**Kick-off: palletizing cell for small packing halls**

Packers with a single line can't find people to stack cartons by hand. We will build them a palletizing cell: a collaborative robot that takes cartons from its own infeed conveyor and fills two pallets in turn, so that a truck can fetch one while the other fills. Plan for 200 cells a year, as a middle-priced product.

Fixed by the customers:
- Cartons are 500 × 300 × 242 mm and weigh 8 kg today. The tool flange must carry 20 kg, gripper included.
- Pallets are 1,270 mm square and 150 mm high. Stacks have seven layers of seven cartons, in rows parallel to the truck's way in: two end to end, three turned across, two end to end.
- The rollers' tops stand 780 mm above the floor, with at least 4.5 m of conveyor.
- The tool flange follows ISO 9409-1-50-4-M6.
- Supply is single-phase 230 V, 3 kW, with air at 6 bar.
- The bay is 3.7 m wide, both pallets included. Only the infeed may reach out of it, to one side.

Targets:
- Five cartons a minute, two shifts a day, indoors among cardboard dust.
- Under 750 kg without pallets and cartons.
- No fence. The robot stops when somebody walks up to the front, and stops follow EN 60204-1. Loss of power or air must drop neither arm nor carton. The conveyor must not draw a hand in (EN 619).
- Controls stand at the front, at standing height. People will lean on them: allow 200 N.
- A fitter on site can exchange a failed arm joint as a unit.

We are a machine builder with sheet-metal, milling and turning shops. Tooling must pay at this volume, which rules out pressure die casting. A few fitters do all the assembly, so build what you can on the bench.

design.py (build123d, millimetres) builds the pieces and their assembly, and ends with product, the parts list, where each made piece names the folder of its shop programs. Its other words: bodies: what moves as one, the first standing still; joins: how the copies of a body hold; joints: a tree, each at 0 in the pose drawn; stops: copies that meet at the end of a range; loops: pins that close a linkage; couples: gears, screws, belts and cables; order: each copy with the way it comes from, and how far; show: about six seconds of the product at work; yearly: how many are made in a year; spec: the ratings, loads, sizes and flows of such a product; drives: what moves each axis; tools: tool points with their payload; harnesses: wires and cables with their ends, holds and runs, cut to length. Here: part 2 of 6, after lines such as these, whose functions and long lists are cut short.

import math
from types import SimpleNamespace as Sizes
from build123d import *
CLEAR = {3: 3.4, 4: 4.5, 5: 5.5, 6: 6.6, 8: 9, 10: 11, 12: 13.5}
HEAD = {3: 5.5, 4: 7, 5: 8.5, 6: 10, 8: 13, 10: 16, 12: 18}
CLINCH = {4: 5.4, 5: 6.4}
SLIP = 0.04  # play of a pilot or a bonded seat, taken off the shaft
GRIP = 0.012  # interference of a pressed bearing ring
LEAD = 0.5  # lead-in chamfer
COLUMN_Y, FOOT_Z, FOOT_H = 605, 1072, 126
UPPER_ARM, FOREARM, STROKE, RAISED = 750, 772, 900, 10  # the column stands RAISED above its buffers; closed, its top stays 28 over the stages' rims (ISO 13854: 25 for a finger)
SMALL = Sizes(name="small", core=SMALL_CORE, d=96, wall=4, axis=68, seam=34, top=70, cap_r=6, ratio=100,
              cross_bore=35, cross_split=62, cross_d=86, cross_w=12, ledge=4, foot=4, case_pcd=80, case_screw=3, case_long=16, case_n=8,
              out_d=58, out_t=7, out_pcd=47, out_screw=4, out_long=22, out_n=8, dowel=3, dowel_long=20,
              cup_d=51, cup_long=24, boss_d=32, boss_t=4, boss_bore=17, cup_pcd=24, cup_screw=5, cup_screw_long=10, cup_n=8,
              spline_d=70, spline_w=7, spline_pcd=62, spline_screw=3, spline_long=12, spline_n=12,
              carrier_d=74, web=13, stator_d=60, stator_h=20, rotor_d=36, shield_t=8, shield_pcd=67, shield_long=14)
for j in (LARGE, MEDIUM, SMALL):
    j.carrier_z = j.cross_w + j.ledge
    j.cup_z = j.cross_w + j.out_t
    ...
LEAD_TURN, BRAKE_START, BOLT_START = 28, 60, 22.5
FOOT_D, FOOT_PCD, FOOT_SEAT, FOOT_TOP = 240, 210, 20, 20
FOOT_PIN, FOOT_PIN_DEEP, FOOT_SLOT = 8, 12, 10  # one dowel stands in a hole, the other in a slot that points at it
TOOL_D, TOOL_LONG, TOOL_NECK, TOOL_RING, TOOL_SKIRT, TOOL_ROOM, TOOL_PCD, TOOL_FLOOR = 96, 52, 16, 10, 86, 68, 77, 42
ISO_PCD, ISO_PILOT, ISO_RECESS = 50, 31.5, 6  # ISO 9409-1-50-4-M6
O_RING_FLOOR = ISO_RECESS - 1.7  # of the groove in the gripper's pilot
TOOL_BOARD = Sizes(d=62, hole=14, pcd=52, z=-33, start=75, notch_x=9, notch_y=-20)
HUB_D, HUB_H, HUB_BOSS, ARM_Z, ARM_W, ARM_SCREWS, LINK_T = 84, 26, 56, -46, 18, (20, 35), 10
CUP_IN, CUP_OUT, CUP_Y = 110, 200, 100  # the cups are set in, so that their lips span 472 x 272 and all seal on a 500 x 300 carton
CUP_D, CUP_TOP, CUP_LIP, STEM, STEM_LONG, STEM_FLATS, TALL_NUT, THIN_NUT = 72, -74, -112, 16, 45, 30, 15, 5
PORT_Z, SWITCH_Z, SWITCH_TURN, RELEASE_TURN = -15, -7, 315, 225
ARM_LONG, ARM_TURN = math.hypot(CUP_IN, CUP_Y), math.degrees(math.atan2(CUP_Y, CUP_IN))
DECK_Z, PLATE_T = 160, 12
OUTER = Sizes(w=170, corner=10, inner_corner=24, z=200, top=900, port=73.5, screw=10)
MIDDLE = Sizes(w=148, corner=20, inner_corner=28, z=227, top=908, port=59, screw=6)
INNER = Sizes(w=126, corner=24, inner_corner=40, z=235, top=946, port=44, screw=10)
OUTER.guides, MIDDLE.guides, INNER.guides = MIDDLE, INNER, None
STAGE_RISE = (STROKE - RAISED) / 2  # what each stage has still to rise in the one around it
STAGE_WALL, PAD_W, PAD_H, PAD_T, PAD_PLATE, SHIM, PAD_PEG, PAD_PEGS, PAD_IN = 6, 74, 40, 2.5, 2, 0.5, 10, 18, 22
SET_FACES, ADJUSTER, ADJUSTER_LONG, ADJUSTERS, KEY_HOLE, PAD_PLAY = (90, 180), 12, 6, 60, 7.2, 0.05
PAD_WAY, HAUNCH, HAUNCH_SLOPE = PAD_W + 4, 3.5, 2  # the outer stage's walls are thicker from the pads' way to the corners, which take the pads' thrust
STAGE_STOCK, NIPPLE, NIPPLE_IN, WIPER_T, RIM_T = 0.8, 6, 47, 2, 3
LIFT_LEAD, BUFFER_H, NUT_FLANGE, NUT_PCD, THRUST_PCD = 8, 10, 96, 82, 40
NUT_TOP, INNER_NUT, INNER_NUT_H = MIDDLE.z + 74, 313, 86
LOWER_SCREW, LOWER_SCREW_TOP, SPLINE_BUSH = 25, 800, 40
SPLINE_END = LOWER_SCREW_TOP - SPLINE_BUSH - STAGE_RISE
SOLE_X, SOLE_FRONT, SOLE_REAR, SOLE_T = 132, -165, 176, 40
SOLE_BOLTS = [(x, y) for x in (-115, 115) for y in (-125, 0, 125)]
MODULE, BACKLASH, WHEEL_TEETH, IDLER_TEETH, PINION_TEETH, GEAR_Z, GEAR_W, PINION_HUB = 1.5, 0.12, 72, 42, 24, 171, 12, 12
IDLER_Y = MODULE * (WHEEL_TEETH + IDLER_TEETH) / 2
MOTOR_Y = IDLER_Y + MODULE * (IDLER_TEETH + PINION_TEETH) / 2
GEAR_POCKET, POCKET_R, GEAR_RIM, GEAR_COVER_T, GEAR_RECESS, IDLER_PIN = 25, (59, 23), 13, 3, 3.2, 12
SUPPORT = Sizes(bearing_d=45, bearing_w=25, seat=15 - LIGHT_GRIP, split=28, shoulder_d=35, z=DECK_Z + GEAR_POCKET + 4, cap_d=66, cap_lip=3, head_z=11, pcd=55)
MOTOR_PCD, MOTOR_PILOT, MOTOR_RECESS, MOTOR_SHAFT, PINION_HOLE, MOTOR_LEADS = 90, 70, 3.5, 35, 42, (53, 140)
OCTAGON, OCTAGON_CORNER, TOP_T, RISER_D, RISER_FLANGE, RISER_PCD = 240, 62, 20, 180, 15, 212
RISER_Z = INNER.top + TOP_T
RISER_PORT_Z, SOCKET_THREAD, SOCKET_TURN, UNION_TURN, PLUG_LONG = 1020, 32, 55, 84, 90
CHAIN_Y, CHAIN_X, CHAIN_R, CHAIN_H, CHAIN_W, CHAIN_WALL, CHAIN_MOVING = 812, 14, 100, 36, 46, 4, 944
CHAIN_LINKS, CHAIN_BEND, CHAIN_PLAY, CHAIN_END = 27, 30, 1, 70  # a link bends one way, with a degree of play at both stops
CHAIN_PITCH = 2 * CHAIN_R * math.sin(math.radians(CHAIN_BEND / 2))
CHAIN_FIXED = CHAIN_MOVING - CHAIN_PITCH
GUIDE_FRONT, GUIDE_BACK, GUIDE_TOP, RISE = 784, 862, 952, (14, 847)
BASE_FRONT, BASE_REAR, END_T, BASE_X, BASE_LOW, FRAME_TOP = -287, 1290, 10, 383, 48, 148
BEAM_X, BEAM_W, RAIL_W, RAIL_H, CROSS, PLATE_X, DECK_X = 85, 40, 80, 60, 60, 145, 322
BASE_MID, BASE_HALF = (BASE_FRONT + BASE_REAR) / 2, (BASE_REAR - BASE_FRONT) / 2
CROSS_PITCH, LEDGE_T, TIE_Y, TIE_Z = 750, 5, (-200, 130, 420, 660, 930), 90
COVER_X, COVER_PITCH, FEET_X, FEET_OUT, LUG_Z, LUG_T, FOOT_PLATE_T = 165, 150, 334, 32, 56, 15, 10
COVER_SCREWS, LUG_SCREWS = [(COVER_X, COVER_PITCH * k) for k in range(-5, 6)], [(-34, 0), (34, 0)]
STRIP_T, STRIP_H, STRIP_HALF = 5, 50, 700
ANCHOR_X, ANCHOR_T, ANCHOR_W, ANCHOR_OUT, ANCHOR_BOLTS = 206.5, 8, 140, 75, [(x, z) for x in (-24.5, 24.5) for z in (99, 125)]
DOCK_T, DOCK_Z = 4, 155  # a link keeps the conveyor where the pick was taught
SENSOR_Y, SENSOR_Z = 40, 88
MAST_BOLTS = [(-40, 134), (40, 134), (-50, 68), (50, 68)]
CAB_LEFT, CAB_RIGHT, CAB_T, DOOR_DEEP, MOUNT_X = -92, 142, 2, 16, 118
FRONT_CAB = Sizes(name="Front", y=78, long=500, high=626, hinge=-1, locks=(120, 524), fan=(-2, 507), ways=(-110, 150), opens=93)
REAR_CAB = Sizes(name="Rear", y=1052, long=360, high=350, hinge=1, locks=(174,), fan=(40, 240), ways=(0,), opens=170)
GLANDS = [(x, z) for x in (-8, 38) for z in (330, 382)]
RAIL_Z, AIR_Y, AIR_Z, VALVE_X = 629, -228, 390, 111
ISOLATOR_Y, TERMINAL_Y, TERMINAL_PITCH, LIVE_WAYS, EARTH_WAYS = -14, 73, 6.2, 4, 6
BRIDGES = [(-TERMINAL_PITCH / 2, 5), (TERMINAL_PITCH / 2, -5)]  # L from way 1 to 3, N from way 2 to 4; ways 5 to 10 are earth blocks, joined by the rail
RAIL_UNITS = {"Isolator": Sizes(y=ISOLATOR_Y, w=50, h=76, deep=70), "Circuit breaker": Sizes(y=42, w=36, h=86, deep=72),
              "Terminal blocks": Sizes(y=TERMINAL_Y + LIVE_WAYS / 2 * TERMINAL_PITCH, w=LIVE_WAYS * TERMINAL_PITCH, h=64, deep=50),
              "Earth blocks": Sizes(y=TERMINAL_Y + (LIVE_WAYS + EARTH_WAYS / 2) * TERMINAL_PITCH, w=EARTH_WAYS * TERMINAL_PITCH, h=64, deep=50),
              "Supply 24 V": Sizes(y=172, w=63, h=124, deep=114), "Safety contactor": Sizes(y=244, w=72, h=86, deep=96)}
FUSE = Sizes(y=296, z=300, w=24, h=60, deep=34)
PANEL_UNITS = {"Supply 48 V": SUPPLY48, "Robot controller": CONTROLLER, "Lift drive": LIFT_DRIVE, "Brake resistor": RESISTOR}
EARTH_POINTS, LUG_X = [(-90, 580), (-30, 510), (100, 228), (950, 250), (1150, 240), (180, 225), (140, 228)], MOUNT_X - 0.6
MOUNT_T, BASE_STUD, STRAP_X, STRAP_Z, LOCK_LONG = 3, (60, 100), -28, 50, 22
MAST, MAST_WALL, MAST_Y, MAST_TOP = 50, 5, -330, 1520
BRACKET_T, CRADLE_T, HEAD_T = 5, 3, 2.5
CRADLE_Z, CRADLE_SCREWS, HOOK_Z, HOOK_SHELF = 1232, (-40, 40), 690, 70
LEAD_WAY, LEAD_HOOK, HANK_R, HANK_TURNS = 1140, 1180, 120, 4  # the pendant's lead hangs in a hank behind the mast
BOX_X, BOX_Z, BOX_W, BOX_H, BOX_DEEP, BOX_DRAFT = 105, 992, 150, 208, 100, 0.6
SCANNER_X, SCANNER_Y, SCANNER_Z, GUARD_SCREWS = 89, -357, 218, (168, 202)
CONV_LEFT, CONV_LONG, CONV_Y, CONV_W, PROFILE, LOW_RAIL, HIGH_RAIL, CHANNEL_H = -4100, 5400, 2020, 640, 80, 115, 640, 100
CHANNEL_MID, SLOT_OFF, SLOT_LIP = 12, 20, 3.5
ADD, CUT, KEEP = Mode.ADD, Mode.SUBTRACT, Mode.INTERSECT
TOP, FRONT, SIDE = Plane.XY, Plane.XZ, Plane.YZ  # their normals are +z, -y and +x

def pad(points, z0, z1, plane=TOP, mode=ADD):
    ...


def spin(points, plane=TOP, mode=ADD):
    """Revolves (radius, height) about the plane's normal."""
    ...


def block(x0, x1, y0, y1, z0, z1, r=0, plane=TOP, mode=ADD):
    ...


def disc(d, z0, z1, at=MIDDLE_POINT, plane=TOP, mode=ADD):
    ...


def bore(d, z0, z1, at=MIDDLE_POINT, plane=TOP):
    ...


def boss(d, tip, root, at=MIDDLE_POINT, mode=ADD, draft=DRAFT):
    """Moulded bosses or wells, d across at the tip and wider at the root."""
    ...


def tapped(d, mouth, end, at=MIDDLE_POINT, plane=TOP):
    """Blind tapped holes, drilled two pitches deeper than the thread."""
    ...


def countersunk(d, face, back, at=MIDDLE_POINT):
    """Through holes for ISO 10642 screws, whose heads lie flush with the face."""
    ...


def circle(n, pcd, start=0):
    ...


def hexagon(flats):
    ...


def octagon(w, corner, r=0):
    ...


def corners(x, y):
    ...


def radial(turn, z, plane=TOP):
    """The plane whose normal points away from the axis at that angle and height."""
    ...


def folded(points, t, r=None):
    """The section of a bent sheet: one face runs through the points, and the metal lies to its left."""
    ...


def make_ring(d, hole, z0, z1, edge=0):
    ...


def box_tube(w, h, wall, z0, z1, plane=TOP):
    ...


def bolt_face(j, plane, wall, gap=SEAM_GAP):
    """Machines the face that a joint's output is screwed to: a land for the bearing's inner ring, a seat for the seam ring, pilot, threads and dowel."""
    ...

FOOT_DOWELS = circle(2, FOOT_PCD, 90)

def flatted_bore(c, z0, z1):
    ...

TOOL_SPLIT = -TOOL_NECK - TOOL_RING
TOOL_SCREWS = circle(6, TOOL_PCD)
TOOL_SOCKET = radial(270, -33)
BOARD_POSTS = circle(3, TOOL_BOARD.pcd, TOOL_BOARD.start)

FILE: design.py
def make_tool_neck():
    skirt, room = (TOOL_SKIRT - SLIP) / 2, TOOL_ROOM / 2
    with BuildPart() as neck:
        spin([(0, 0), (TOOL_D / 2, 0), (TOOL_D / 2, -TOOL_NECK), (skirt, -TOOL_NECK), (skirt, TOOL_SPLIT - 1), (skirt - LEAD, TOOL_SPLIT - 1.5), (room, TOOL_SPLIT - 1.5), (room, -9), (0, -9)])
        bolt_face(SMALL, TOP, 9)
        tapped(4, TOOL_SPLIT - 1.5, -16, TOOL_SCREWS)
        for k in range(6):
            bore(7, room - 1, skirt + 1, plane=radial(30 + 60 * k, -TOOL_NECK - TOOL_RING / 2))  # lets the board's light out
    return neck.part


def make_light_ring():
    return make_ring(TOOL_D, TOOL_SKIRT + 0.2, TOOL_SPLIT, -TOOL_NECK)


def make_tool_flange():
    r, z = TOOL_D / 2, -TOOL_LONG
    with BuildPart() as flange:
        spin([(0, z + ISO_RECESS), (ISO_PILOT / 2, z + ISO_RECESS), (ISO_PILOT / 2, z + LEAD), (ISO_PILOT / 2 + LEAD, z), (r - 2, z), (r, z + 2), (r, TOOL_SPLIT), (TOOL_SKIRT / 2, TOOL_SPLIT),
              (TOOL_SKIRT / 2, TOOL_SPLIT - 1.5), (TOOL_ROOM / 2, TOOL_SPLIT - 1.5), (TOOL_ROOM / 2, -TOOL_FLOOR), (0, -TOOL_FLOOR)])
        bore(6, z, -TOOL_FLOOR, circle(4, ISO_PCD))  # ISO 9409-1-50-4-M6
        bore(6, z, z + 7, circle(1, ISO_PCD, 45))
        bore(5, z, -TOOL_FLOOR)  # air port
        bore(CLEAR[4], z, TOOL_SPLIT, TOOL_SCREWS)
        bore(8, z, z + 4.5, TOOL_SCREWS)
        tapped(3, -TOOL_FLOOR, -TOOL_FLOOR - 6.5, BOARD_POSTS)
        bore(8, TOOL_ROOM / 2 - 1, r, plane=TOOL_SOCKET)
    return flange.part


def make_tool_board():
    with BuildPart() as board:
        add(make_ring(TOOL_BOARD.d, TOOL_BOARD.hole, 0, 1.6))
        block(-TOOL_BOARD.notch_x, TOOL_BOARD.notch_x, -TOOL_BOARD.d, TOOL_BOARD.notch_y, 0, 2, 1, mode=CUT)
        bore(3.2, 0, 2, BOARD_POSTS)
    return board.part


def make_screw_in(thread, deep, flats, d, long, hole=0):
    """A fitting, socket, gland or sensor: a thread below z = 0, a hexagon and a round body above."""
    with BuildPart() as unit:
        disc(thread, -deep, 0)
        pad(hexagon(flats), 0, 4)
        spin([(0, 4), (d / 2, 4), (d / 2, long, min(d / 6, (long - 4) / 2)), (0, long)])
        if hole:
            bore(hole, -deep, long)
    return unit.part


def make_swivel_body():
    with BuildPart() as body:
        add(make_screw_in(5, 4, 8, 8, 8, 2.5))
        bore(5, 2, 8)
    return body.part


def make_hose_elbow(neck):
    floor, top = neck + 2, neck + 8
    with BuildPart() as body:
        spin([(0, -3.5), (1.5, -3.5), (1.5, 0), (4, 0), (4, top), (2.5, top), (2.5, floor), (1.25, floor), (1.25, 2), (0, 2)])
        disc(6, 2, 11, plane=radial(180, 3.2))
        bore(2.2, 0, 11, plane=radial(180, 3.2))
    return body.part


def make_swivel_stem():
    with BuildPart() as stem:
        spin([(1.25, 2), (2.48, 2), (2.48, 8.1), (4, 8.1), (4, 14, 1), (1.25, 14)])
    return stem.part


ARM_TURNS = (ARM_TURN, 180 - ARM_TURN, 180 + ARM_TURN, -ARM_TURN)
EJECTOR_SCREWS = circle(2, 23)
HUB_PORTS = [radial(BOLT_START + 45 * k, PORT_Z) for k in range(8)] + [radial(turn, SWITCH_Z) for turn in (SWITCH_TURN, RELEASE_TURN)]


def make_gripper_hub():
    pilot, top, r = (ISO_PILOT - SLIP) / 2, ISO_RECESS - 0.5, HUB_D / 2
    with BuildPart() as hub:
        spin([(7, O_RING_FLOOR), (9.7, O_RING_FLOOR), (9.7, top), (pilot - LEAD, top), (pilot, top - LEAD), (pilot, 0), (r - 1, 0), (r, -1), (r, -HUB_H),
              (HUB_BOSS / 2, -HUB_H), (HUB_BOSS / 2, ARM_Z), (7, ARM_Z)])
        for turn in ARM_TURNS:
            plane = TOP.rotated((0, 0, turn))
            block(12, r, -ARM_W / 2 - 0.1, ARM_W / 2 + 0.1, ARM_Z, -HUB_H, 4.5, plane, CUT)
            tapped(5, -HUB_H, 10.5 - HUB_H, [(x, 0) for x in ARM_SCREWS], plane)
        bore(CLEAR[6], -HUB_H, 0, circle(4, ISO_PCD))
        bore(11, ARM_Z, -HUB_H, circle(4, ISO_PCD))
        bore(6, -7, 0, circle(1, ISO_PCD, 45))
        tapped(3, ARM_Z, ARM_Z + 6, EJECTOR_SCREWS)
        for plane in HUB_PORTS:
            tapped(5, r, r - 6, plane=plane)
            bore(3, 5, r, plane=plane)  # vacuum passage
    return hub.part


def make_gripper_arm():
    high = -HUB_H - ARM_Z
    with BuildPart() as arm:
        block(12.2, ARM_LONG, -ARM_W / 2, ARM_W / 2, 0, high, 4.5)
        pad([(HUB_D / 2 + 4, high), (ARM_LONG - 22, LINK_T), (ARM_LONG + 1, LINK_T), (ARM_LONG + 1, high)], -ARM_W, ARM_W, FRONT, CUT)
        disc(34, 0, LINK_T, [(ARM_LONG, 0)])
        fillet([e for e in arm.edges().filter_by(Axis.Z) if abs(abs(e.center().Y) - ARM_W / 2) < 0.01 and e.center().X > ARM_LONG - 20], 6)
        bore(STEM + 0.5, 0, high, [(ARM_LONG, 0)])
        bore(CLEAR[5], 0, high, [(x, 0) for x in ARM_SCREWS])
        bore(9.5, 0, 9, [(x, 0) for x in ARM_SCREWS])
    return arm.part


def make_gripper_link():
    with BuildPart() as link:
        with BuildSketch():
            SlotCenterToCenter(CUP_OUT - CUP_IN, 34)
        extrude(amount=LINK_T)
        bore(STEM + 0.5, 0, LINK_T, circle(2, CUP_OUT - CUP_IN))
    return link.part


def make_cup_stem():
    """M16 x 1 above the collar, M10 x 1 below it for the cup."""
    long = STEM_LONG
    with BuildPart() as stem:
        spin([(2.1, -8), (4.3, -8), (5, -7.3), (5, -2), (4.2, -2), (4.2, 0), (11, 0), (11, 5), (7.2, 5), (7.2, 7), (STEM / 2, 7), (STEM / 2, long - 0.7), (STEM / 2 - 0.7, long), (2.1, long)])
        bore(5, long - 7, long)
    return stem.part


def make_stem_nut(high):
    r = STEM_FLATS / 2
    with BuildPart() as nut:
        spin([(STEM / 2, 0), (r - 0.5, 0), (r + 2.5, 1), (r + 2.5, high - 1), (r - 0.5, high), (STEM / 2, high)])
        pad(hexagon(STEM_FLATS), 0, high, mode=KEEP)
    return nut.part


def make_cup():
    r, high = CUP_D / 2, CUP_TOP - CUP_LIP
    with BuildPart() as cup:
        spin([(r - 3, 0), (r, 0), (r, 2), (19, 11), (r - 5, 18), (r - 5, 20), (16, 29), (14, high), (5, high), (5, 28), (13, 27), (r - 10, 19), (15, 11)])
    return cup.part


def make_ejector():
    land = 7  # over its own O-rings
    with BuildPart() as cartridge:
        spin([(0.6, 1), (land, 1), (land, -4), (5, -4), (5, -20), (land, -20), (land, ARM_Z), (8.5, ARM_Z), (8.5, ARM_Z - 3), (3, ARM_Z - 3), (1.5, -8), (0.6, -8)])
        for x, _ in EJECTOR_SCREWS:
            block(x - 4.5, x + 4.5, -3.2, 3.2, ARM_Z - 3, ARM_Z, 1)
        bore(CLEAR[3], ARM_Z - 3, ARM_Z, EJECTOR_SCREWS)
        bore(3, -6, 6, plane=radial(0, -12))
    return cartridge.part


def make_o_ring():
    with BuildPart() as seal:
        Torus(8.5, 1)
    return seal.part


# ---------------------------------------------------------------- lifting column

def pad_rows(s):
    """A stage's pads, each with the angle of its face: inside at the top, where it guides the next stage, and outside at its foot."""
    rows = [(STAGE_WALL - s.w / 2, s.top - PAD_IN, -90)] * (s is not INNER) + [(-s.w / 2, s.z + PAD_IN, 90)] * (s is not OUTER)
    return [(face, Rot(0, 0, face) * Pos(0, y, z) * Rot(turn, 0, 0)) for y, z, turn in rows for face in range(0, 360, 90)]


def stage_face(s, face):
    return FRONT.rotated((0, 0, face)).offset(s.w / 2)


def pad_points(s, apart):
    rows = [s.top - s.z - PAD_IN] * (s is not INNER) + [PAD_IN] * (s is not OUTER)
    return [(x, z) for x in (-apart / 2, apart / 2) for z in rows]


def stage_hollow(s):
    if s is not OUTER:
        return octagon(s.w - 2 * STAGE_WALL, s.inner_corner, 3)
    wall, edge = s.w / 2 - STAGE_WALL, PAD_WAY / 2
    half = [(wall, edge, 2), (wall - HAUNCH, edge + HAUNCH_SLOPE, 2), (wall - HAUNCH, wall - s.inner_corner + HAUNCH, 3)]
    corner = half + [(y, x, r) for x, y, r in reversed(half)]
    return [(c * x - n * y, n * x + c * y, r) for c, n in ((1, 0), (0, 1), (-1, 0), (0, -1)) for x, y, r in corner]


def make_stage(s):
    long = s.top - s.z
    with BuildPart() as stage:
        pad(octagon(s.w, s.corner, 3 * (s is OUTER)), 0, long)
        pad(stage_hollow(s), 0, long, mode=CUT)
        tapped(s.screw, 0, 2.5 * s.screw, corners(s.port, s.port))
        screw = 4 if s.guides else s.screw
        tapped(screw, long, long - 2.5 * screw, corners(s.port, s.port))
        for face in range(0, 360, 90):
            plane = stage_face(s, face)
            bore(PAD_PEG, -STAGE_WALL, 0, pad_points(s, PAD_PEGS), plane)
            if face in SET_FACES:
                bore(ADJUSTER, -2 * ADJUSTER, 0, pad_points(s, ADJUSTERS), plane)
            if face in SET_FACES and s.guides:
                bore(KEY_HOLE, -STAGE_WALL, 0, [(x, s.guides.z + PAD_IN + STAGE_RISE - s.z) for x, _ in circle(2, ADJUSTERS)], plane)
            if s.guides:
                bore(NIPPLE, -STAGE_WALL, 0, [(0, long - NIPPLE_IN)], plane)
    return stage.part


def make_slide_pad():
    peg = SHIM + PAD_PLATE + 4.5
    with BuildPart() as shoe:
        block(-PAD_W / 2, PAD_W / 2, -PAD_H / 2, PAD_H / 2, 0, PAD_T, 3)
        disc(PAD_PEG + 0.08, -peg, 0, circle(2, PAD_PEGS))
        boss(PAD_PEG / 2, 0, -peg, circle(2, PAD_PEGS), CUT)
        bore(KEY_HOLE, 0, PAD_T, circle(2, ADJUSTERS))  # they hold grease too
    return shoe.part


def make_pad_backing(t):
    """The steel plate behind a pad, or the shim behind that plate."""
    with BuildPart() as plate:
        block(-PAD_W / 2, PAD_W / 2, -PAD_H / 2, PAD_H / 2, 0, t, 3)
        bore(PAD_PEG + 0.3, 0, t, circle(2, PAD_PEGS))
        bore(KEY_HOLE, 0, t, circle(2, ADJUSTERS))
    return plate.part


def make_pad_adjuster():
    """Its hexagon goes right through, so that a key turns it from either side."""
    with BuildPart() as screw:
        disc(ADJUSTER, -ADJUSTER_LONG, 0)
        chamfer(screw.edges().filter_by(GeomType.CIRCLE), LEAD)
        pad(hexagon(ADJUSTER / 2), -ADJUSTER_LONG, 0, mode=CUT)
    return screw.part


def make_grease_nipple():
    r, long = NIPPLE / 2 + 0.025, STAGE_WALL - LEAD
    with BuildPart() as nipple:
        spin([(1, -long), (r - 0.3, -long), (r, 1 - long), (r, 0), (r - 0.5, 0), (1, -1.5)])
    return nipple.part


def make_wiper(s):
    """Its edge is drawn 0.2 into the stage that it wipes."""
    with BuildPart() as wiper:
        pad(octagon(s.w, s.corner, 3), 0, WIPER_T)
        pad(octagon(s.guides.w - 0.4, s.guides.corner), 0, WIPER_T, mode=CUT)
        bore(CLEAR[4], 0, WIPER_T, corners(s.port, s.port))
    return wiper.part


def make_stage_rim(s):
    with BuildPart() as rim:
        pad(octagon(s.w, s.corner, 3), 0, RIM_T)
        pad(octagon(s.guides.w + 3, s.guides.corner + 1, 2), 0, RIM_T, mode=CUT)
        countersunk(4, RIM_T, 0, corners(s.port, s.port))
    return rim.part


BUFFERS, SUPPORT_SCREWS = [(0, -52), (0, 52)], circle(4, SUPPORT.pcd, 45)
MOTOR_BOLTS = [(x, y + MOTOR_Y) for x, y in circle(4, MOTOR_PCD, 45)]


def pocket_side(side, along, grow):
    """A point on a straight side of the gears' pocket, from the wheel's end (0) to the pinion's (1)."""
    big, small = POCKET_R
    r, slope = big + along * (small - big) + grow, (big - small) / MOTOR_Y
    return side * r * math.sqrt(1 - slope ** 2), along * MOTOR_Y + r * slope


def pocket_shape(grow, z0, z1, mode=ADD):
    with BuildSketch(TOP.offset(z0)) as shape:
        with BuildLine():
            a = ThreePointArc(pocket_side(-1, 0, grow), (0, -POCKET_R[0] - grow), pocket_side(1, 0, grow))
            b = ThreePointArc(pocket_side(1, 1, grow), (0, MOTOR_Y + POCKET_R[1] + grow), pocket_side(-1, 1, grow))
            Line(a @ 1, b @ 0)
            Line(b @ 1, a @ 0)
        make_face()
    extrude(shape.sketch, amount=z1 - z0, dir=(0, 0, 1), mode=mode)


GEAR_COVER_SCREWS = [pocket_side(side, along, GEAR_RIM / 2) for side in (-1, 1) for along in (0, 0.5, 1)] + circle(4, 2 * POCKET_R[0] + GEAR_RIM, 45)[2:]


def make_column_sole():
    x, c = SOLE_X, 22
    with BuildPart() as sole:
        pad([(c - x, SOLE_FRONT), (x - c, SOLE_FRONT), (x, SOLE_FRONT + c), (x, SOLE_REAR, 4), (-x, SOLE_REAR, 4), (-x, SOLE_FRONT + c)], 0, SOLE_T)
        pocket_shape(0, 0, GEAR_POCKET, CUT)
        pocket_shape(GEAR_RIM + LEAD, 0, GEAR_RECESS, CUT)
        tapped(4, GEAR_RECESS, 14, GEAR_COVER_SCREWS)
        bore(CLEAR[10], 0, SOLE_T, SOLE_BOLTS + corners(OUTER.port, OUTER.port))
        bore(17, 0, 11, corners(OUTER.port, OUTER.port))
        bore(SUPPORT.shoulder_d, 0, SOLE_T)
        bore(SUPPORT.bearing_d, SUPPORT.z - DECK_Z, SOLE_T)
        tapped(4, SOLE_T, SOLE_T - 11, SUPPORT_SCREWS)
        bore(6, 0, SOLE_T, BUFFERS)
        bore(IDLER_PIN, 0, SOLE_T, [(0, IDLER_Y)])
        bore(PINION_HOLE, 0, SOLE_T, [(0, MOTOR_Y)])
        bore(MOTOR_PILOT, SOLE_T - MOTOR_RECESS, SOLE_T, [(0, MOTOR_Y)])  # 80 mm servo flange
        tapped(5, SOLE_T, SOLE_T - 11, MOTOR_BOLTS)
        bore(22, 0, SOLE_T, [MOTOR_LEADS])
    return sole.part


def make_gear_cover():
    with BuildPart() as cover:
        pocket_shape(GEAR_RIM, 0, GEAR_COVER_T)
        countersunk(4, 0, GEAR_COVER_T, GEAR_COVER_SCREWS)
    return cover.part


def make_middle_plate():
    s = MIDDLE
    with BuildPart() as plate:
        pad(octagon(s.w, s.corner, 3), 0, PLATE_T)
        bore(68, 0, PLATE_T)  # goes down over the screw's support
        bore(6, 0, PLATE_T, circle(4, NUT_PCD, 45))
        bore(CLEAR[s.screw], 0, PLATE_T, corners(s.port, s.port))
    return plate.part


BRACKET_SCREWS = (10, 45)


def make_column_top():
    edge = OCTAGON / 2
    with BuildPart() as plate:
        pad(octagon(OCTAGON, OCTAGON_CORNER, 4), 0, TOP_T)
        bore(CLEAR[10], 0, TOP_T, corners(INNER.port, INNER.port))
        bore(17, TOP_T - 11, TOP_T, corners(INNER.port, INNER.port))
        bore(CLEAR[8], 0, TOP_T, circle(8, RISER_PCD, BOLT_START) + circle(4, THRUST_PCD))
        tapped(6, edge, edge - 13, [(y, TOP_T / 2) for y in BRACKET_SCREWS], SIDE)
        tapped(5, edge, edge - 11, [(x, TOP_T / 2) for x in (-30, 30)], FRONT)
    return plate.part


def make_riser_flange(upper):
    with BuildPart() as flange:
        pad(octagon(OCTAGON, OCTAGON_CORNER, 4), 0, RISER_FLANGE)
        bore(RISER_D - 30, 0, RISER_FLANGE)
        if upper:
            bore(10, 0, RISER_FLANGE, circle(6, FOOT_PCD))
            bore(FOOT_PIN, 0, RISER_FLANGE, FOOT_DOWELS)
            tapped(5, OCTAGON / 2, OCTAGON / 2 - 10, [(x, RISER_FLANGE / 2) for x in (-30, 30)], FRONT)
        else:
            bore(8, 0, RISER_FLANGE, circle(8, RISER_PCD, BOLT_START))
    return flange.part


def make_riser_tube():
    z = RISER_PORT_Z - RISER_Z - RISER_FLANGE
    with BuildPart() as tube:
        add(make_ring(RISER_D, RISER_D - 12, 0, FOOT_Z - RISER_Z - 2 * RISER_FLANGE))
        bore(SOCKET_THREAD, 70, RISER_D, plane=radial(SOCKET_TURN, z))
        bore(12, 70, RISER_D, plane=radial(UNION_TURN, z))
    return tube.part


def make_arm_plug():
    with BuildPart() as plug:
        spin([(20, 6), (23, 6), (23, 30), (21, 32), (21, PLUG_LONG - 14), (15, PLUG_LONG), (0, PLUG_LONG), (0, 20), (20, 20)])
    return plug.part


def spline(play, z0, z1, mode=ADD):
    """ISO 14, 6 x 11 x 14."""
    with BuildSketch(TOP.offset(z0)) as section:
        Circle(5.5 + play)
        with PolarLocations(5.5, 6):
            Rectangle(3 + 2 * play, 3 + 2 * play)
    extrude(section.sketch, amount=z1 - z0, mode=mode)


def make_lower_screw():
    """Hollow, with a splined bush in its top that drives the upper screw; its ball track is unbroken. Below the bearing seat: the gear's flat, and M12 x 1 for its nut."""
    r, end, bush, floor = LOWER_SCREW / 2, GEAR_Z - 7, LOWER_SCREW_TOP - SPLINE_BUSH, SPLINE_END - RAISED - 5
    seat, shoulder = SUPPORT.z + 1, SUPPORT.z + SUPPORT.bearing_w
    with BuildPart() as screw:
        spin([(0, end), (6, end), (6, seat), (7.5, seat), (7.5, shoulder), (10, shoulder), (10, 218), (r, 218), (r, LOWER_SCREW_TOP), (5, LOWER_SCREW_TOP), (5, bush), (7.5, bush), (7.5, floor), (0, floor)])
        spline(0.03, bush, LOWER_SCREW_TOP, CUT)
        block(5, 7, -6, 6, end, seat, mode=CUT)
    return screw.part


def make_upper_screw():
    """Hollow, with a spline shaft that hangs from its cap into the lower screw. Its foot runs in the middle nut's double-row angular-contact bearing,
    whose balls are drawn as a ridge; its cap ends the stroke."""
    hole, foot, stop = LOWER_SCREW / 2 + 0.05, NUT_TOP - 19, INNER_NUT + INNER_NUT_H + STAGE_RISE
    with BuildPart() as screw:
        spin([(hole, foot), (20, foot), (20, foot + 4), (25, foot + 4), (25, foot + 15), (20, foot + 15), (20, stop), (26, stop), (26, stop + 10), (0, stop + 10), (0, stop), (hole, stop)])
        spline(0, SPLINE_END, stop)
    return screw.part


def make_middle_ball_nut():
    hole, z, foot = LOWER_SCREW / 2 + 0.05, MIDDLE.z, NUT_TOP - 19
    with BuildPart() as nut:
        spin([(hole, z), (NUT_FLANGE / 2, z), (NUT_FLANGE / 2, z + 10), (20, z + 10), (20, foot - 8), (31, foot - 8), (31, NUT_TOP), (20.5, NUT_TOP), (20.5, foot + 15.05),
              (25.05, foot + 15.05), (25.05, foot + 3.95), (20.5, foot + 3.95), (20.5, foot - 1), (hole, foot - 1)])
        bore(CLEAR[6], z, z + 10, circle(4, NUT_PCD, 45))
    return nut.part


def make_inner_ball_nut():
    """With its thrust tube, whose cap is screwed to the column's top."""
    top = INNER_NUT + INNER_NUT_H
    with BuildPart() as nut:
        spin([(20.05, INNER_NUT), (31.5, INNER_NUT), (31.5, top + 10), (30, top + 10), (30, INNER.top), (0, INNER.top), (0, INNER.top - 20), (27.5, INNER.top - 20), (27.5, top), (20.05, top)])
        bore(8, INNER.top - 20, INNER.top, circle(4, THRUST_PCD))
    return nut.part


def make_support_cap():
    """z = 0 is the sole's top"""
    s = SUPPORT
    r, room, hole, ring = s.cap_d / 2, s.bearing_d / 2 + 0.25, s.shoulder_d / 2, s.z + s.bearing_w - OUTER.z
    top = ring + s.cap_lip
    with BuildPart() as cap:
        spin([(room, 0.5), (r, 0.5), (r, top), (hole, top), (hole, ring), (room, ring)])
        bore(CLEAR[4], 0, top, SUPPORT_SCREWS)
        bore(HEAD[4] + 0.5, s.head_z, top, SUPPORT_SCREWS)
    return cap.part


def gear_teeth(teeth):
    """A 20 degree involute gear, with a tooth on +x."""
    pitch, angle = MODULE * teeth / 2, math.radians(20)

    def flank(tooth, side):
        for r in (pitch + MODULE * k for k in (-1.25, -0.7, -0.3, 0.3, 1)):
            roll = math.acos(min(1, pitch * math.cos(angle) / r))
            half = (math.pi * MODULE - BACKLASH) / (4 * pitch) + math.tan(angle) - angle - math.tan(roll) + roll
            yield circle(1, 2 * r, 360 * tooth / teeth + side * math.degrees(half))[0]

    with BuildSketch() as wheel:
        with BuildLine():
            for k in range(teeth):
                rising, falling = Spline(*flank(k, -1)), Spline(*flank(k, 1))
                RadiusArc(falling @ 1, rising @ 1, pitch + MODULE)
                Line(falling @ 0, next(flank(k + 1, -1)))
        make_face()
    extrude(wheel.sketch, amount=GEAR_W, dir=(0, 0, 1))


def make_screw_gear():
    """The nut clamps its hub against the support's inner ring."""
    top = SUPPORT.z - GEAR_Z
    with BuildPart() as gear:
        gear_teeth(WHEEL_TEETH)
        disc(22, GEAR_W, top)
        flatted_bore(Sizes(hub=12, flat=5), 0, top)
    return gear.part


def idler_race(play):
    """The bearing's inner ring; the row of balls is drawn as a ridge on it."""
    r, top = 10 + play, DECK_Z + GEAR_POCKET - GEAR_Z
    return [(0, -1), (r, -1), (r, 4 - play), (r + 2, 4 - play), (r + 2, GEAR_W - 4 + play), (r, GEAR_W - 4 + play), (r, top), (0, top)]


def make_idler_gear():
    with BuildPart() as gear:
        gear_teeth(IDLER_TEETH)
        spin(idler_race(0.03), mode=CUT)
    return gear.part


def make_idler_ring():
    with BuildPart() as ring:
        spin(idler_race(0))
        bore(IDLER_PIN - GRIP, -1, GEAR_POCKET)
    return ring.part


PINION_SCREW = radial(0, GEAR_W + PINION_HUB / 2)


def make_motor_pinion():
    with BuildPart() as pinion:
        gear_teeth(PINION_TEETH)
        disc(30, GEAR_W, GEAR_W + PINION_HUB)
        flatted_bore(Sizes(hub=19, flat=8.5), 0, GEAR_W + PINION_HUB)
        bore(5, 0, 15, plane=PINION_SCREW)
    return pinion.part


def make_lift_motor():
    with BuildPart() as motor:
        block(-40, 40, -40, 40, 0, 8, 5)
        pad(octagon(80, 24, 2), 8, 150)
        disc(72, 150, 180)
        disc(MOTOR_PILOT - SLIP, -3, 0)
        block(38, 62, -12, 20, 110, 145, 3)
        bore(19.1, -3, 60)
        bore(41, 11.9, 81)
        bore(CLEAR[6], 0, 8, circle(4, MOTOR_PCD, 45))
    return motor.part


def make_lift_motor_shaft():
    with BuildPart() as shaft:
        disc(19, -MOTOR_SHAFT, 12)
        disc(40, 12, 80)
        block(8.5, 10, -9, 9, -MOTOR_SHAFT, GEAR_Z + GEAR_W + PINION_HUB - OUTER.z, mode=CUT)
    return shaft.part


def make_buffer():
    with BuildPart() as buffer:
        spin([(0, -10), (3, -10), (3, 0), (12.5, 0), (11, BUFFER_H, 3), (0, BUFFER_H)])
    return buffer.part


def make_conduit_holder():
    with BuildPart() as holder:
        block(-40, 40, -3, 0, -38, 18)
        block(-38, 38, -46, -3, -36, -10, 14)
        disc(33, -54, 30, [(0, -25)])
        bore(26, -54, 30, [(0, -25)])
        bore(CLEAR[5], 0, 3, [(x, TOP_T / 2) for x in (-30, 30)], FRONT)
    return holder.part


CHAIN_BACK, CHAIN_SCREWS = CHAIN_H / 2 + 2, (-11, 11)  # the end links stand on pads, so that the others hang clear of the guide
CHAIN_OUT = CHAIN_R + CHAIN_BACK


def chain_body(x0, x1, eyes=True, pins=True):
    """A closed link along x, whose +z side lies inside the bend. Its square back stops it straight, its mitres at the bend's radius."""
    a, b, gap, lap = CHAIN_H / 2, CHAIN_W / 2, 0.2, (CHAIN_W - CHAIN_WALL) / 2
    start, end, mitre = x0 + gap * eyes, x1 - gap * pins, a * math.tan(math.radians(CHAIN_BEND / 2))
    pad([(start, -a), (end, -a), *[(end, 0)] * pins, (end - mitre * pins, a), (start + mitre * eyes, a), *[(start, 0)] * eyes], -b, b, FRONT)
    block(x0, x1, CHAIN_WALL - b, b - CHAIN_WALL, CHAIN_WALL - a, a - CHAIN_WALL, mode=CUT)
    for side in (-1, 1):
        if eyes:
            bore(24.4, 0, side * (lap + 0.1), [(x0, 0)], FRONT)
            disc(24, side * (lap + 0.1), side * b, [(x0, 0)], FRONT)
            bore(8.2, 0, side * b, [(x0, 0)], FRONT)
        if pins:
            bore(24.4, side * (lap - 0.1), side * b, [(x1, 0)], FRONT)
            disc(24, side * (b - CHAIN_WALL), side * (lap - 0.1), [(x1, 0)], FRONT)
            disc(8, side * (b - CHAIN_WALL), side * b, [(x1, 0)], FRONT)


def make_chain_link():
    with BuildPart() as link:
        chain_body(0, CHAIN_PITCH)
    return link.part


def chain_inserts(side):
    return [(side * (CHAIN_END - 12), y) for y in CHAIN_SCREWS]


def make_chain_end(side):
    """The fixed (-1) or the moving (1) end link, with its strain relief; x = 0 is its pin."""
    a, b, tip = CHAIN_H / 2, CHAIN_W / 2, side * CHAIN_END
    with BuildPart() as link:
        chain_body(min(0, tip), max(0, tip), side > 0, side < 0)
        block(tip, tip - 24 * side, -b, b, -CHAIN_BACK, -a)
        block(tip, tip - 6 * side, -b, b, -a, a)
        bore(19, tip, tip - 6 * side, plane=SIDE)
        bore(5, -CHAIN_BACK, 0, chain_inserts(side))
    return link.part


GUIDE_TIES = (295, 580, 860)

def make_chain_guide():
    x, (grille_x, grille_z) = CHAIN_X - CHAIN_OUT - 3, REAR_CAB.fan
    with BuildPart() as guide:
        pad(folded([(45, GUIDE_BACK), (x, GUIDE_BACK), (x, GUIDE_FRONT), (-60, GUIDE_FRONT)], 3), DECK_Z, GUIDE_TOP)
        block(grille_x - 80, grille_x + 80, DECK_Z + grille_z - 80, DECK_Z + grille_z + 80, -GUIDE_BACK, 3 - GUIDE_BACK, 8, FRONT, CUT)  # clears the rear cabinet's grille
        bore(CLEAR[5], x, x + 3, [(CHAIN_Y + y, CHAIN_FIXED - 12) for y in CHAIN_SCREWS], SIDE)
        bore(7, -GUIDE_BACK, 3 - GUIDE_BACK, [(RISE[0] + side, z) for side in (-9, 9) for z in GUIDE_TIES], FRONT)  # for cable ties
    return guide.part


def make_chain_bracket():
    x, y, z = CHAIN_X + CHAIN_OUT, CHAIN_Y - COLUMN_Y, CHAIN_MOVING - 12 - INNER.top
    with BuildPart() as bracket:
        pad(folded([(x, y + 24), (x, 130), (OCTAGON / 2, 80), (OCTAGON / 2, -5)], BRACKET_T), -26, TOP_T)
        bore(CLEAR[6], 0, 200, [(a, TOP_T / 2) for a in BRACKET_SCREWS], SIDE)
        bore(CLEAR[5], 0, 200, [(y + a, z) for a in CHAIN_SCREWS], SIDE)
    return bracket.part


# ---------------------------------------------------------------- base

AIR_HOLE = (40, -250)


def cable_slot(z0, z1):
    block(-15, 15, 78, 132, z0, z1, 12, FRONT, CUT)


def make_end_plate():
    half = [(105, BASE_LOW), (105, 85), (285, 85), (285, BASE_LOW), (BASE_X, BASE_LOW), (BASE_X, BASE_LOW + RAIL_H), (DECK_X, 154), (108, 154), (108, 172), (38, 172), (38, DECK_Z - 8, 2)]
    with BuildPart() as plate:
        pad(half + [(-x, *rest) for x, *rest in half[::-1]], 0, END_T, FRONT)
        bore(8, 0, END_T, MAST_BOLTS + [(side * ANCHOR_X + x, z) for side in (-1, 1) for x, z in ANCHOR_BOLTS], FRONT)
        bore(5, 0, END_T, [(side * x, z) for side in (-1, 1) for x, z in ((92, 152), (115, 146), (290, 146))], FRONT)
        cable_slot(0, END_T)
    return plate.part


def make_centre_beam():
    with BuildPart() as beam:
        box_tube(BEAM_W, FRAME_TOP - BASE_LOW, 4, -BASE_HALF, BASE_HALF, FRONT)
        bore(22, -BEAM_W, BEAM_W, [(SENSOR_Y - BASE_MID, SENSOR_Z - (FRAME_TOP + BASE_LOW) / 2)], SIDE)
    return beam.part


def make_side_rail(side):
    at = [(SENSOR_Y - BASE_MID, SENSOR_Z - BASE_LOW - RAIL_H / 2)]
    with BuildPart() as rail:
        box_tube(RAIL_W, RAIL_H, 4, -BASE_HALF, BASE_HALF, FRONT)
        bore(18, 0, -side * RAIL_W, at, SIDE)
        bore(22, 0, side * RAIL_W, at, SIDE)  # the pallet sensor lies inside, out of the pallet's reach, and looks through here
    return rail.part


def make_cross_member():
    with BuildPart() as member:
        box_tube(CROSS, CROSS, 5, BEAM_X + BEAM_W / 2, BASE_X - RAIL_W, SIDE)
        bore(5, 0, CROSS, [(COVER_X, 0)])
    return member.part


def make_deck_ledge():
    """Lies under the centre plate's edge between two cross members, and takes the cover's screws"""
    half = (CROSS_PITCH - CROSS) / 2 - 1
    with BuildPart() as ledge:
        block(PLATE_X - 10, COVER_X + 10, -half, half, -LEDGE_T, 0)
        bore(5, -LEDGE_T, 0, [(x, y - CROSS_PITCH / 2) for x, y in COVER_SCREWS if 0 < y < CROSS_PITCH])
    return ledge.part


def make_guide_strip():
    with BuildPart() as strip:
        block(-STRIP_HALF, STRIP_HALF, -STRIP_H / 2, STRIP_H / 2, 0, STRIP_T, 4, SIDE)
        bore(22, 0, STRIP_T, [(SENSOR_Y - BASE_MID, SENSOR_Z - BASE_LOW - RAIL_H / 2)], SIDE)
    return strip.part


def make_floor_bracket():
    """Its slots let it down on the floor once the base is level."""
    top = ANCHOR_BOLTS[1][1] + 20
    with BuildPart() as bracket:
        pad(folded([(0, top), (0, 0), (ANCHOR_OUT + 25, 0)], ANCHOR_T, 12), -ANCHOR_W / 2, ANCHOR_W / 2, SIDE)
        bore(14, 0, ANCHOR_T, [(side * (ANCHOR_W / 2 - 20), ANCHOR_OUT) for side in (-1, 1)])
        with BuildSketch(FRONT):
            with Locations(*ANCHOR_BOLTS):
                SlotCenterToCenter(8, CLEAR[8], rotation=90)
        extrude(amount=-ANCHOR_T, mode=CUT)
    return bracket.part


def make_docking_link():
    near, far, low = BASE_REAR + END_T, CONV_Y - CONV_W / 2, LOW_RAIL + 5
    with BuildPart() as link:
        pad(folded([(far, low), (far, DOCK_Z + DOCK_T), (near, DOCK_Z + DOCK_T), (near, low)], DOCK_T), -55, 55, SIDE)
        bore(CLEAR[8], -near, -near - DOCK_T, MAST_BOLTS[:2], FRONT)
        bore(CLEAR[8], -far, DOCK_T - far, [(x, LOW_RAIL + SLOT_OFF) for x, _ in MAST_BOLTS[:2]], FRONT)
    return link.part


def make_tie_bar():
    with BuildPart() as bar:
        block(BEAM_W / 2 - BEAM_X, BEAM_X - BEAM_W / 2, -15, 15, -3, 0)
        with BuildSketch():
            with GridLocations(15, 0, 8, 1):
                SlotOverall(14, 5, rotation=90)
        extrude(amount=-3, mode=CUT)
    return bar.part


def cabinet_screws(c):
    return [(x, side * (c.long / 2 - 40)) for x in (-45, 45) for side in (-1, 1)]


def make_centre_plate():
    with BuildPart() as plate:
        block(-PLATE_X, PLATE_X, BASE_FRONT, BASE_REAR, 0, PLATE_T)
        bore(10, 0, PLATE_T, [(x, y + COLUMN_Y) for x, y in SOLE_BOLTS])
        for c in (FRONT_CAB, REAR_CAB):
            bore(6, 0, PLATE_T, [(x, y + c.y) for x, y in cabinet_screws(c)])
            bore(90, 0, PLATE_T, [(0, y + c.y) for y in c.ways])
        bore(22, 0, PLATE_T, [(MOTOR_LEADS[0], MOTOR_LEADS[1] + COLUMN_Y), AIR_HOLE])
        block(RISE[0] - 18, RISE[0] + 18, RISE[1] - 30, RISE[1] + 11, 0, PLATE_T, 10, mode=CUT)
    return plate.part


def make_deck_cover():
    with BuildPart() as cover:
        pad(folded([(PLATE_X + 1, 0), (DECK_X - 1, 0), (BASE_X - 12, -38)], 3), 1 - BASE_HALF, BASE_HALF - 1, FRONT)
        bore(CLEAR[5], 0, 3, COVER_SCREWS)
    return cover.part


def make_foot_lug(t, stem, screw):
    """The lug that is welded to the end plate, or the tapped plate that is screwed under it."""
    with BuildPart() as lug:
        pad([(-48, FEET_OUT), (-48, -40, 14), (48, -40, 14), (48, FEET_OUT)], 0, t)
        bore(stem, 0, t)
        bore(screw, 0, t, LUG_SCREWS)
    return lug.part


def make_levelling_foot():
    with BuildPart() as foot:
        spin([(0, 0), (42, 0, 2), (42, 15, 3), (16, 32), (10, 32), (10, 126), (9, 127), (0, 127)])
        pad(hexagon(24), 32, 40)
    return foot.part


# ---------------------------------------------------------------- cabinets

AIR_PANEL_SCREWS = [(x, z) for x in (-56, 122) for z in (96, 290)]
DATA_SOCKET = (-60, 382)
HANDLE_SCREWS = [(20, -60), (20, 60)]
BOBBIN_AT = (140, 315)


def make_cabinet_shell(c):
    y, (fx, fz) = c.long / 2, c.fan
    with BuildPart() as shell:
        pad(folded([(CAB_LEFT, -y), (CAB_RIGHT, -y), (CAB_RIGHT, y), (CAB_LEFT, y)], CAB_T), 0, c.high)
        block(fx - 62.5, fx + 62.5, fz - 62.5, fz + 62.5, 0, y, 1, FRONT, CUT)
        if c is FRONT_CAB:
            bore(20.5, 0, y, GLANDS, FRONT)
            bore(22.5, 0, y, [DATA_SOCKET], FRONT)
            bore(CLINCH[4], 0, y, AIR_PANEL_SCREWS, FRONT)
        else:
            block(fx - 62.5, fx + 62.5, fz - 62.5, fz + 62.5, -y, 0, 1, FRONT, CUT)  # the fan draws in at the free rear wall
            bore(CLINCH[5], 0, CAB_RIGHT, [BOBBIN_AT], SIDE)
    return shell.part


def make_cabinet_end(c, roof):
    """Floor or roof, with a flange behind the door; z = 0 is its outer face."""
    y, x = c.long / 2 - CAB_T, CAB_RIGHT - CAB_T
    line = [(x, 0), (CAB_LEFT, 0), (CAB_LEFT, -22)] if roof else [(CAB_LEFT, 22), (CAB_LEFT, 0), (x, 0)]
    with BuildPart() as end:
        pad(folded(line, CAB_T), -y, y, FRONT)
        pad([(CAB_LEFT, -y), (x, -y, 2.5), (x, y, 2.5), (CAB_LEFT, y)], -30, 30, mode=KEEP)
        if not roof:
            bore(CLEAR[6], 0, CAB_T, cabinet_screws(c))
            bore(90, 0, CAB_T, [(0, way) for way in c.ways])
            if c is FRONT_CAB:
                bore(50, 0, CAB_T, [(BASE_STUD[0], BASE_STUD[1] - c.y + 10)])
        elif c is FRONT_CAB:
            bore(CLEAR[6], -CAB_T, 0, HANDLE_SCREWS)
    return end.part


def lock_y(c):
    return -c.hinge * (c.long / 2 - 28)


DOOR_X = CAB_LEFT - 1 - DOOR_DEEP


def make_door(c):
    y, low, high, edge, relief = c.long / 2, 16, c.high - 2, CAB_LEFT - 1, 2 * CAB_T + 0.5
    with BuildPart() as door:
        pad(folded([(edge, y), (DOOR_X, y), (DOOR_X, -y), (edge, -y)], CAB_T), low + relief, high - relief)
        pad(folded([(edge, high), (DOOR_X, high), (DOOR_X, low), (edge, low)], CAB_T), relief - y, y - relief, FRONT)
        bore(22.5, DOOR_X, DOOR_X + CAB_T, [(lock_y(c), z) for z in c.locks], SIDE)
        if c is FRONT_CAB:
            bore(22.5, DOOR_X, DOOR_X + CAB_T, [(ISOLATOR_Y - c.y, RAIL_Z - DECK_Z)], SIDE)
        else:
            bore(CLEAR[6], DOOR_X, DOOR_X + CAB_T, [(10, 227)], SIDE)
    return door.part


def make_lock_lug():
    with BuildPart() as lug:
        pad([(26, -15), (26, 15), (15, 15, 4), (15, -15, 4)], 0, 4)
    return lug.part


def make_door_lock():
    with BuildPart() as lock:
        block(-20, 20, -16, 16, 0, 5, 4)
        disc(22, -LOCK_LONG, 0)
        bore(12.1, -LOCK_LONG, 5)
    return lock.part


def make_lock_spindle():
    with BuildPart() as spindle:
        spin([(0, -LOCK_LONG - 0.1), (6, -LOCK_LONG - 0.1), (6, 5), (9, 5), (9, 8), (0, 8)])
        block(-4, 4, -4, 4, -LOCK_LONG - 3, 0)
        block(-6, 6, -1, 1, 5.5, 8, mode=CUT)
        bore(5, -LOCK_LONG - 3, 7 - LOCK_LONG)
    return spindle.part


def make_lock_cam():
    """Its long edges are ramps that draw the door shut."""
    with BuildPart() as cam:
        pad([(-9, -3), (9, -3), (9, -1.5), (6, 0), (-6, 0), (-9, -1.5)], -24, 9, FRONT)
        block(-4, 4, -4, 4, -3, 0, mode=CUT)
    return cam.part


def make_earth_stud():
    with BuildPart() as stud:
        spin([(0, 0), (6, 0), (6, 2), (2.5, 2), (2.5, 10), (0, 10)])
    return stud.part


def make_fuse_holder():
    u = FUSE
    with BuildPart() as holder:
        block(-u.w / 2, u.w / 2, -u.h / 2, u.h / 2, -u.deep, 0, 3, SIDE)
        block(-7, 7, -u.h / 2 - 16, u.h / 2 + 16, -2, 0, 3, SIDE)
        bore(CLEAR[5], -2, 0, [(y - u.y, z - u.z) for y, z in unit_screws(u)], SIDE)
    return holder.part


def make_hinge_half(pin):
    """One half of a weld-on lift-off hinge, with a weld flat on one side."""
    with BuildPart() as half:
        if pin:
            spin([(0, -36), (6, -30, 4), (6, 0), (3, 0), (3, 18), (0, 18)])
            block(1, 8, -6.5, 6.5, -26, -1)
        else:
            spin([(0, 0), (6, 0), (6, 30, 4), (0, 36)])
            block(-8, -1, -6.5, 6.5, 1, 26)
            bore(6.1, 0, 19)
    return half.part


def unit_screws(u):
    return [(u.y + a, u.z + b) for a, b in corners(u.w / 2 - 12, u.h / 2 + 8)[::2]]


RAIL_SCREWS = [(-90, RAIL_Z), (285, RAIL_Z)]


def plate_nuts(c):
    points = RAIL_SCREWS + EARTH_POINTS + [p for u in (*PANEL_UNITS.values(), FUSE) for p in unit_screws(u)]
    return [(y, z) for y, z in points if abs(y - c.y) < c.long / 2]


def make_mounting_plate(c):
    y = c.long / 2 - 14
    with BuildPart() as plate:
        pad(folded([(CAB_RIGHT - CAB_T, y), (MOUNT_X, y), (MOUNT_X, -y), (CAB_RIGHT - CAB_T, -y)], MOUNT_T), 50, c.high - 20)
        bore(CLINCH[5], MOUNT_X, MOUNT_X + MOUNT_T, [(a - c.y, b - DECK_Z) for a, b in plate_nuts(c)], SIDE)
    return plate.part


def make_panel_unit(u):
    """A cased unit with two mounting flanges; its back lies on x = 0."""
    with BuildPart() as unit:
        block(-u.w / 2, u.w / 2, -u.h / 2, u.h / 2, -u.deep, 0, 3, SIDE)
        block(-u.w / 2 + 3, u.w / 2 - 3, -u.h / 2 - 16, u.h / 2 + 16, -2, 0, 3, SIDE)
        bore(CLEAR[5], -2, 0, [(y - u.y, z - u.z) for y, z in unit_screws(u)], SIDE)
        with BuildSketch(SIDE.offset(-u.deep)):
            with GridLocations(0, 10, 1, 8):
                Rectangle(u.w - 20, 4)
        extrude(amount=2, mode=CUT)
    return unit.part


def make_din_rail():
    with BuildPart() as rail:  # EN 60715, 35 x 7.5
        half = [(0, 13.5), (-6.5, 13.5), (-6.5, 17.5), (-7.5, 17.5), (-7.5, 12.5), (-1, 12.5)]
        pad(half + [(x, -z) for x, z in half[::-1]], -300, 105, FRONT)
        bore(CLEAR[5], -1, 0, [(y, 0) for y, _ in RAIL_SCREWS], SIDE)
    return rail.part


def make_rail_unit(name):
    """A unit that clips on the 35 mm rail."""
    w, h, deep = RAIL_UNITS[name].w, RAIL_UNITS[name].h, RAIL_UNITS[name].deep
    half = [(-7.5, 17.5), (-6.5, 17.5), (-6.5, 16.8), (-4, 16.8), (-4, h / 2), (10 - deep, h / 2), (10 - deep, 22), (-deep, 22)]
    with BuildPart() as unit:
        pad(half + [(x, -z) for x, z in half[::-1]], -w / 2, w / 2, FRONT)
    return unit.part


def make_terminal_blocks():
    deep = RAIL_UNITS["Terminal blocks"].deep
    with BuildPart() as blocks:
        add(make_rail_unit("Terminal blocks"))
        bore(2.5, -deep, 14 - deep, [(y + side * TERMINAL_PITCH, z) for y, z in BRIDGES for side in (-1, 1)], SIDE)
    return blocks.part


def make_terminal_bridge():
    with BuildPart() as bridge:
        block(-4, 0, -TERMINAL_PITCH - 2.5, TERMINAL_PITCH + 2.5, -2, 2)
        disc(2.55, 0, 12, circle(2, 2 * TERMINAL_PITCH), SIDE)
    return bridge.part


def make_isolator():
    with BuildPart() as switch:
        add(make_rail_unit("Isolator"))
        block(DOOR_X + 13 - MOUNT_X, -70, -3, 3, -3, 3)
    return switch.part


def make_isolator_handle():
    with BuildPart() as handle:
        disc(50, 8, 22)
        pad([(-8, -24, 3), (8, -24, 3), (6, 44, 4), (-6, 44, 4)], 22, 44)
        disc(14, -21, 8)
        block(-3.6, 3.6, -3.6, 3.6, -21, -9, mode=CUT)  # takes the switch's square shaft 8 deep
    return handle.part


def make_panel_plate(w, h, high, hole, floor=-12):
    """A rectangular bezel on a 22 mm threaded bush."""
    with BuildPart() as bezel:
        block(-w / 2, w / 2, -h / 2, h / 2, 0, high, 4)
        disc(22, -12, 0)
        bore(hole, floor, high)
    return bezel.part


def make_filter_fan(driven):
    """A filter fan, or the outlet filter that goes with it."""
    with BuildPart() as fan:
        block(-75, 75, -75, 75, 0, 7, 4)
        block(-62.4, 62.4, -62.4, 62.4, -45 if driven else -14, 0, 2)
        pad([(-63, -2.1), (63, -2.1), (62, -8), (-62, -8)], -10, 10, FRONT)
        bore(112, -45, -10)
        if driven:
            disc(44, -42, -10)
        with BuildSketch(TOP.offset(7)):
            with GridLocations(0, 8.4, 1, 16):
                Rectangle(134, 4)
        extrude(amount=-5, mode=CUT)
        with BuildSketch(TOP.offset(2)):
            with GridLocations(0, 8.4, 1, 10):
                Rectangle(76, 4)
        extrude(amount=-12, mode=CUT)
    return fan.part


def make_handle():
    with BuildPart() as handle:
        pad([(-70, 0), (-50, 0), (-46, 28, 8), (46, 28, 8), (50, 0), (70, 0), (64, 42, 14), (-64, 42, 14)], -12, 12, SIDE)
        bore(6, 0, 12, circle(2, 120, 90))
    return handle.part


def make_cable_bobbin():
    with BuildPart() as bobbin:
        spin([(0, -6), (2.5, -6), (2.5, 0), (8, 0), (8, 18, 4), (18, 22), (18, 26, 2), (0, 26)])
    return bobbin.part


def make_data_socket():
    """With its dust cap folded up on its strap."""
    with BuildPart() as socket:
        add(make_panel_plate(30, 36, 8, 12, -6))
        block(-3, 3, 10, 26, 0, 1.5)
        disc(24, 0, 6, [(0, 36)])
        bore(18, 2, 6, [(0, 36)])
    return socket.part


def make_door_knob():
    with BuildPart() as knob:
        spin([(3, 0), (8, 0), (6, 20), (14, 24, 1), (14, 30, 2), (0, 30), (0, 12), (3, 12)])
    return knob.part


# ---------------------------------------------------------------- air unit

CAB_FACE = FRONT_CAB.y - FRONT_CAB.long / 2
REGULATOR_X, MIST_X, AIR_BACK = -130, -24, CAB_FACE - 5 - AIR_Y
AIR_SCREWS = [(-68, AIR_Z + 42), (-48, AIR_Z + 42)]
VALVE_THREADS = [(-12, 11), (12, 11)]
VALVE_SCREWS = [(VALVE_X - 12, AIR_Z + 22), (VALVE_X + 12, AIR_Z - 12)]


def make_air_panel():
    with BuildPart() as panel:
        block(-80, CAB_RIGHT - 6, 86, 300, 0, 5, 3, FRONT)
        bore(CLEAR[4], 0, 5, AIR_PANEL_SCREWS, FRONT)
        bore(4, 0, 5, [(x, z - DECK_Z) for x, z in AIR_SCREWS + VALVE_SCREWS], FRONT)
    return panel.part


def make_air_unit():
    """Filter-regulator and mist separator on their wall bracket; the air passes along y = z = 0."""
    with BuildPart() as unit:
        for x in (REGULATOR_X, MIST_X):
            block(x - 27, x + 27, -27, 27, -36, 30, 8)
            spin([(0, -138), (23, -138, 8), (23, -36), (0, -36)], Plane((x, 0, 0)))
            block(x - 7, x + 7, -68, -40, 20, 24, 2, FRONT, CUT)  # the bowl guard's window
        block(REGULATOR_X, MIST_X, -18, 18, -20, 20)
        block(-76, -40, 0, AIR_BACK, 8, 20)
        block(-76, -40, AIR_BACK - 4, AIR_BACK, 8, 50)
        spin([(0, -162), (7, -162), (13, -138), (0, -138)], Plane((REGULATOR_X, 0, 0)))
        disc(16, 30, 48, [(MIST_X, 0)])
        bore(CLEAR[4], -AIR_BACK, 4 - AIR_BACK, [(x, z - AIR_Z) for x, z in AIR_SCREWS], FRONT)
        bore(12, REGULATOR_X - 27, MIST_X + 27, plane=SIDE)
        bore(10, 0, 27, [(REGULATOR_X, 0), (-75, 0)], FRONT)
        bore(20, 18, 30, [(REGULATOR_X, 0)])
    return unit.part


def make_regulator_knob():
    with BuildPart() as knob:
        spin([(0, -10), (9.95, -10), (9.95, 0), (26, 0), (26, 6), (19, 8), (18, 60, 3), (0, 60)])
    return knob.part


def make_gauge():
    with BuildPart() as gauge:
        spin([(0, -8), (5, -8), (5, 0), (18, 0), (18, 14), (16, 14), (16, 12), (0, 12)])
        block(-1, 13, -0.8, 0.8, 12, 13, plane=TOP.rotated((0, 0, 45)))
    return gauge.part


def make_pressure_switch():
    with BuildPart() as switch:
        disc(10, -8, 0)
        disc(16, 0, 12)
        block(-16, 16, -16, 16, 12, 42, 3)
        block(-12, 12, -4, 11, 41, 42, mode=CUT)
        for x in (-8, 0, 8):
            block(x - 3, x + 3, -12, -8, 42, 43, 1)  # keys
    return switch.part


def make_hand_valve():
    with BuildPart() as valve:
        spin([(4, -9), (6, -9), (6, 0), (9, 0), (9, 8), (14, 8), (12, 24), (14, 40), (9, 40), (9, 46), (6, 46), (6, 36), (4, 36)])
    return valve.part


def make_air_elbow():
    with BuildPart() as elbow:
        disc(12, -8, 0)
        pad(hexagon(17), 0, 5)
        spin([(0, 5), (8, 5), (8, 28, 6), (0, 28)])
        disc(15, 0, 26, plane=radial(0, 18))
        bore(6, -8, 20)
        bore(5, 0, 26, plane=radial(0, 18))
    return elbow.part


def make_solenoid_valve():
    with BuildPart() as valve:
        block(-22, 22, -42, 36, 0, 46, 3)
        for x in (-12, 12):
            block(x - 7, x + 7, -66, -42, 22, 44)
        bore(CLEAR[4], 0, 46, [(x - VALVE_X, z - AIR_Z) for x, z in VALVE_SCREWS])
        bore(5, 24, 42, VALVE_THREADS, FRONT)
        block(-0.4, 0.4, -42, 36, 45, 46, mode=CUT)  # seam between its two valves
        bore(3.5, 44, 46, [(12, 22), (-12, -12), (-12, -32), (12, -32)])  # their screws and hand overrides
        bore(4, -12, 12, [(-27, 11)], SIDE)
    return valve.part


# ---------------------------------------------------------------- mast; its pieces have their origin on the floor, on the mast's axis

HOOK_SCREWS = [(x, z) for x in (-13, 13) for z in (8, 56)]
HOOKS = [Pos(0, 0, HOOK_Z), Pos(0, 0, LEAD_HOOK) * Rot(0, 0, 180)]
BOX_TAB_SCREWS = [(0, BOX_Z + 12), (0, BOX_Z - 12)]
HEAD_WAY, BOX_WAY, SCANNER_WAY, MAST_TIE = 1420, 1030, 190, 1385


def make_mast():
    half = MAST / 2
    with BuildPart() as mast:
        box_tube(MAST, MAST, MAST_WALL, BASE_LOW, MAST_TOP - HEAD_T)  # ends short of the bend in the head
        bore(5.5, 0, half, [(x, MAST_TIE) for x in (-12, 12)], FRONT)  # for the tie that carries the head's cable
        bore(5, 0, half, [(0, CRADLE_Z + z) for z in CRADLE_SCREWS] + BOX_TAB_SCREWS + [(0, z) for z in GUARD_SCREWS], FRONT)
        for hook in HOOKS:
            bore(4, 0, half, HOOK_SCREWS, Plane(hook * FRONT.location))
        bore(20, -half, 0, [(0, LEAD_WAY)], FRONT)
        bore(32, -half, 0, [(0, 112), (0, MAST_TIE)], FRONT)
        bore(22, -half, half, [(0, HEAD_WAY)], SIDE)
        bore(22, 0, half, [(0, BOX_WAY), (0, SCANNER_WAY)], SIDE)
    return mast.part


def make_mast_plate():
    with BuildPart() as plate:
        pad([(-68, BASE_LOW), (68, BASE_LOW), (50, 152, 6), (-50, 152, 6)], 0, 8, FRONT)
        bore(CLEAR[8], 0, 8, MAST_BOLTS, FRONT)
        cable_slot(0, 8)
    return plate.part


def make_mast_shoe():
    with BuildPart() as shoe:
        pad([(-72, 33), (-72, -20, 6), (-40, -52, 6), (40, -52, 6), (72, -20, 6), (72, 33)], 0, 8)
        bore(5, 0, 8, [(-55, 5), (0, -40), (55, 5)])
    return shoe.part
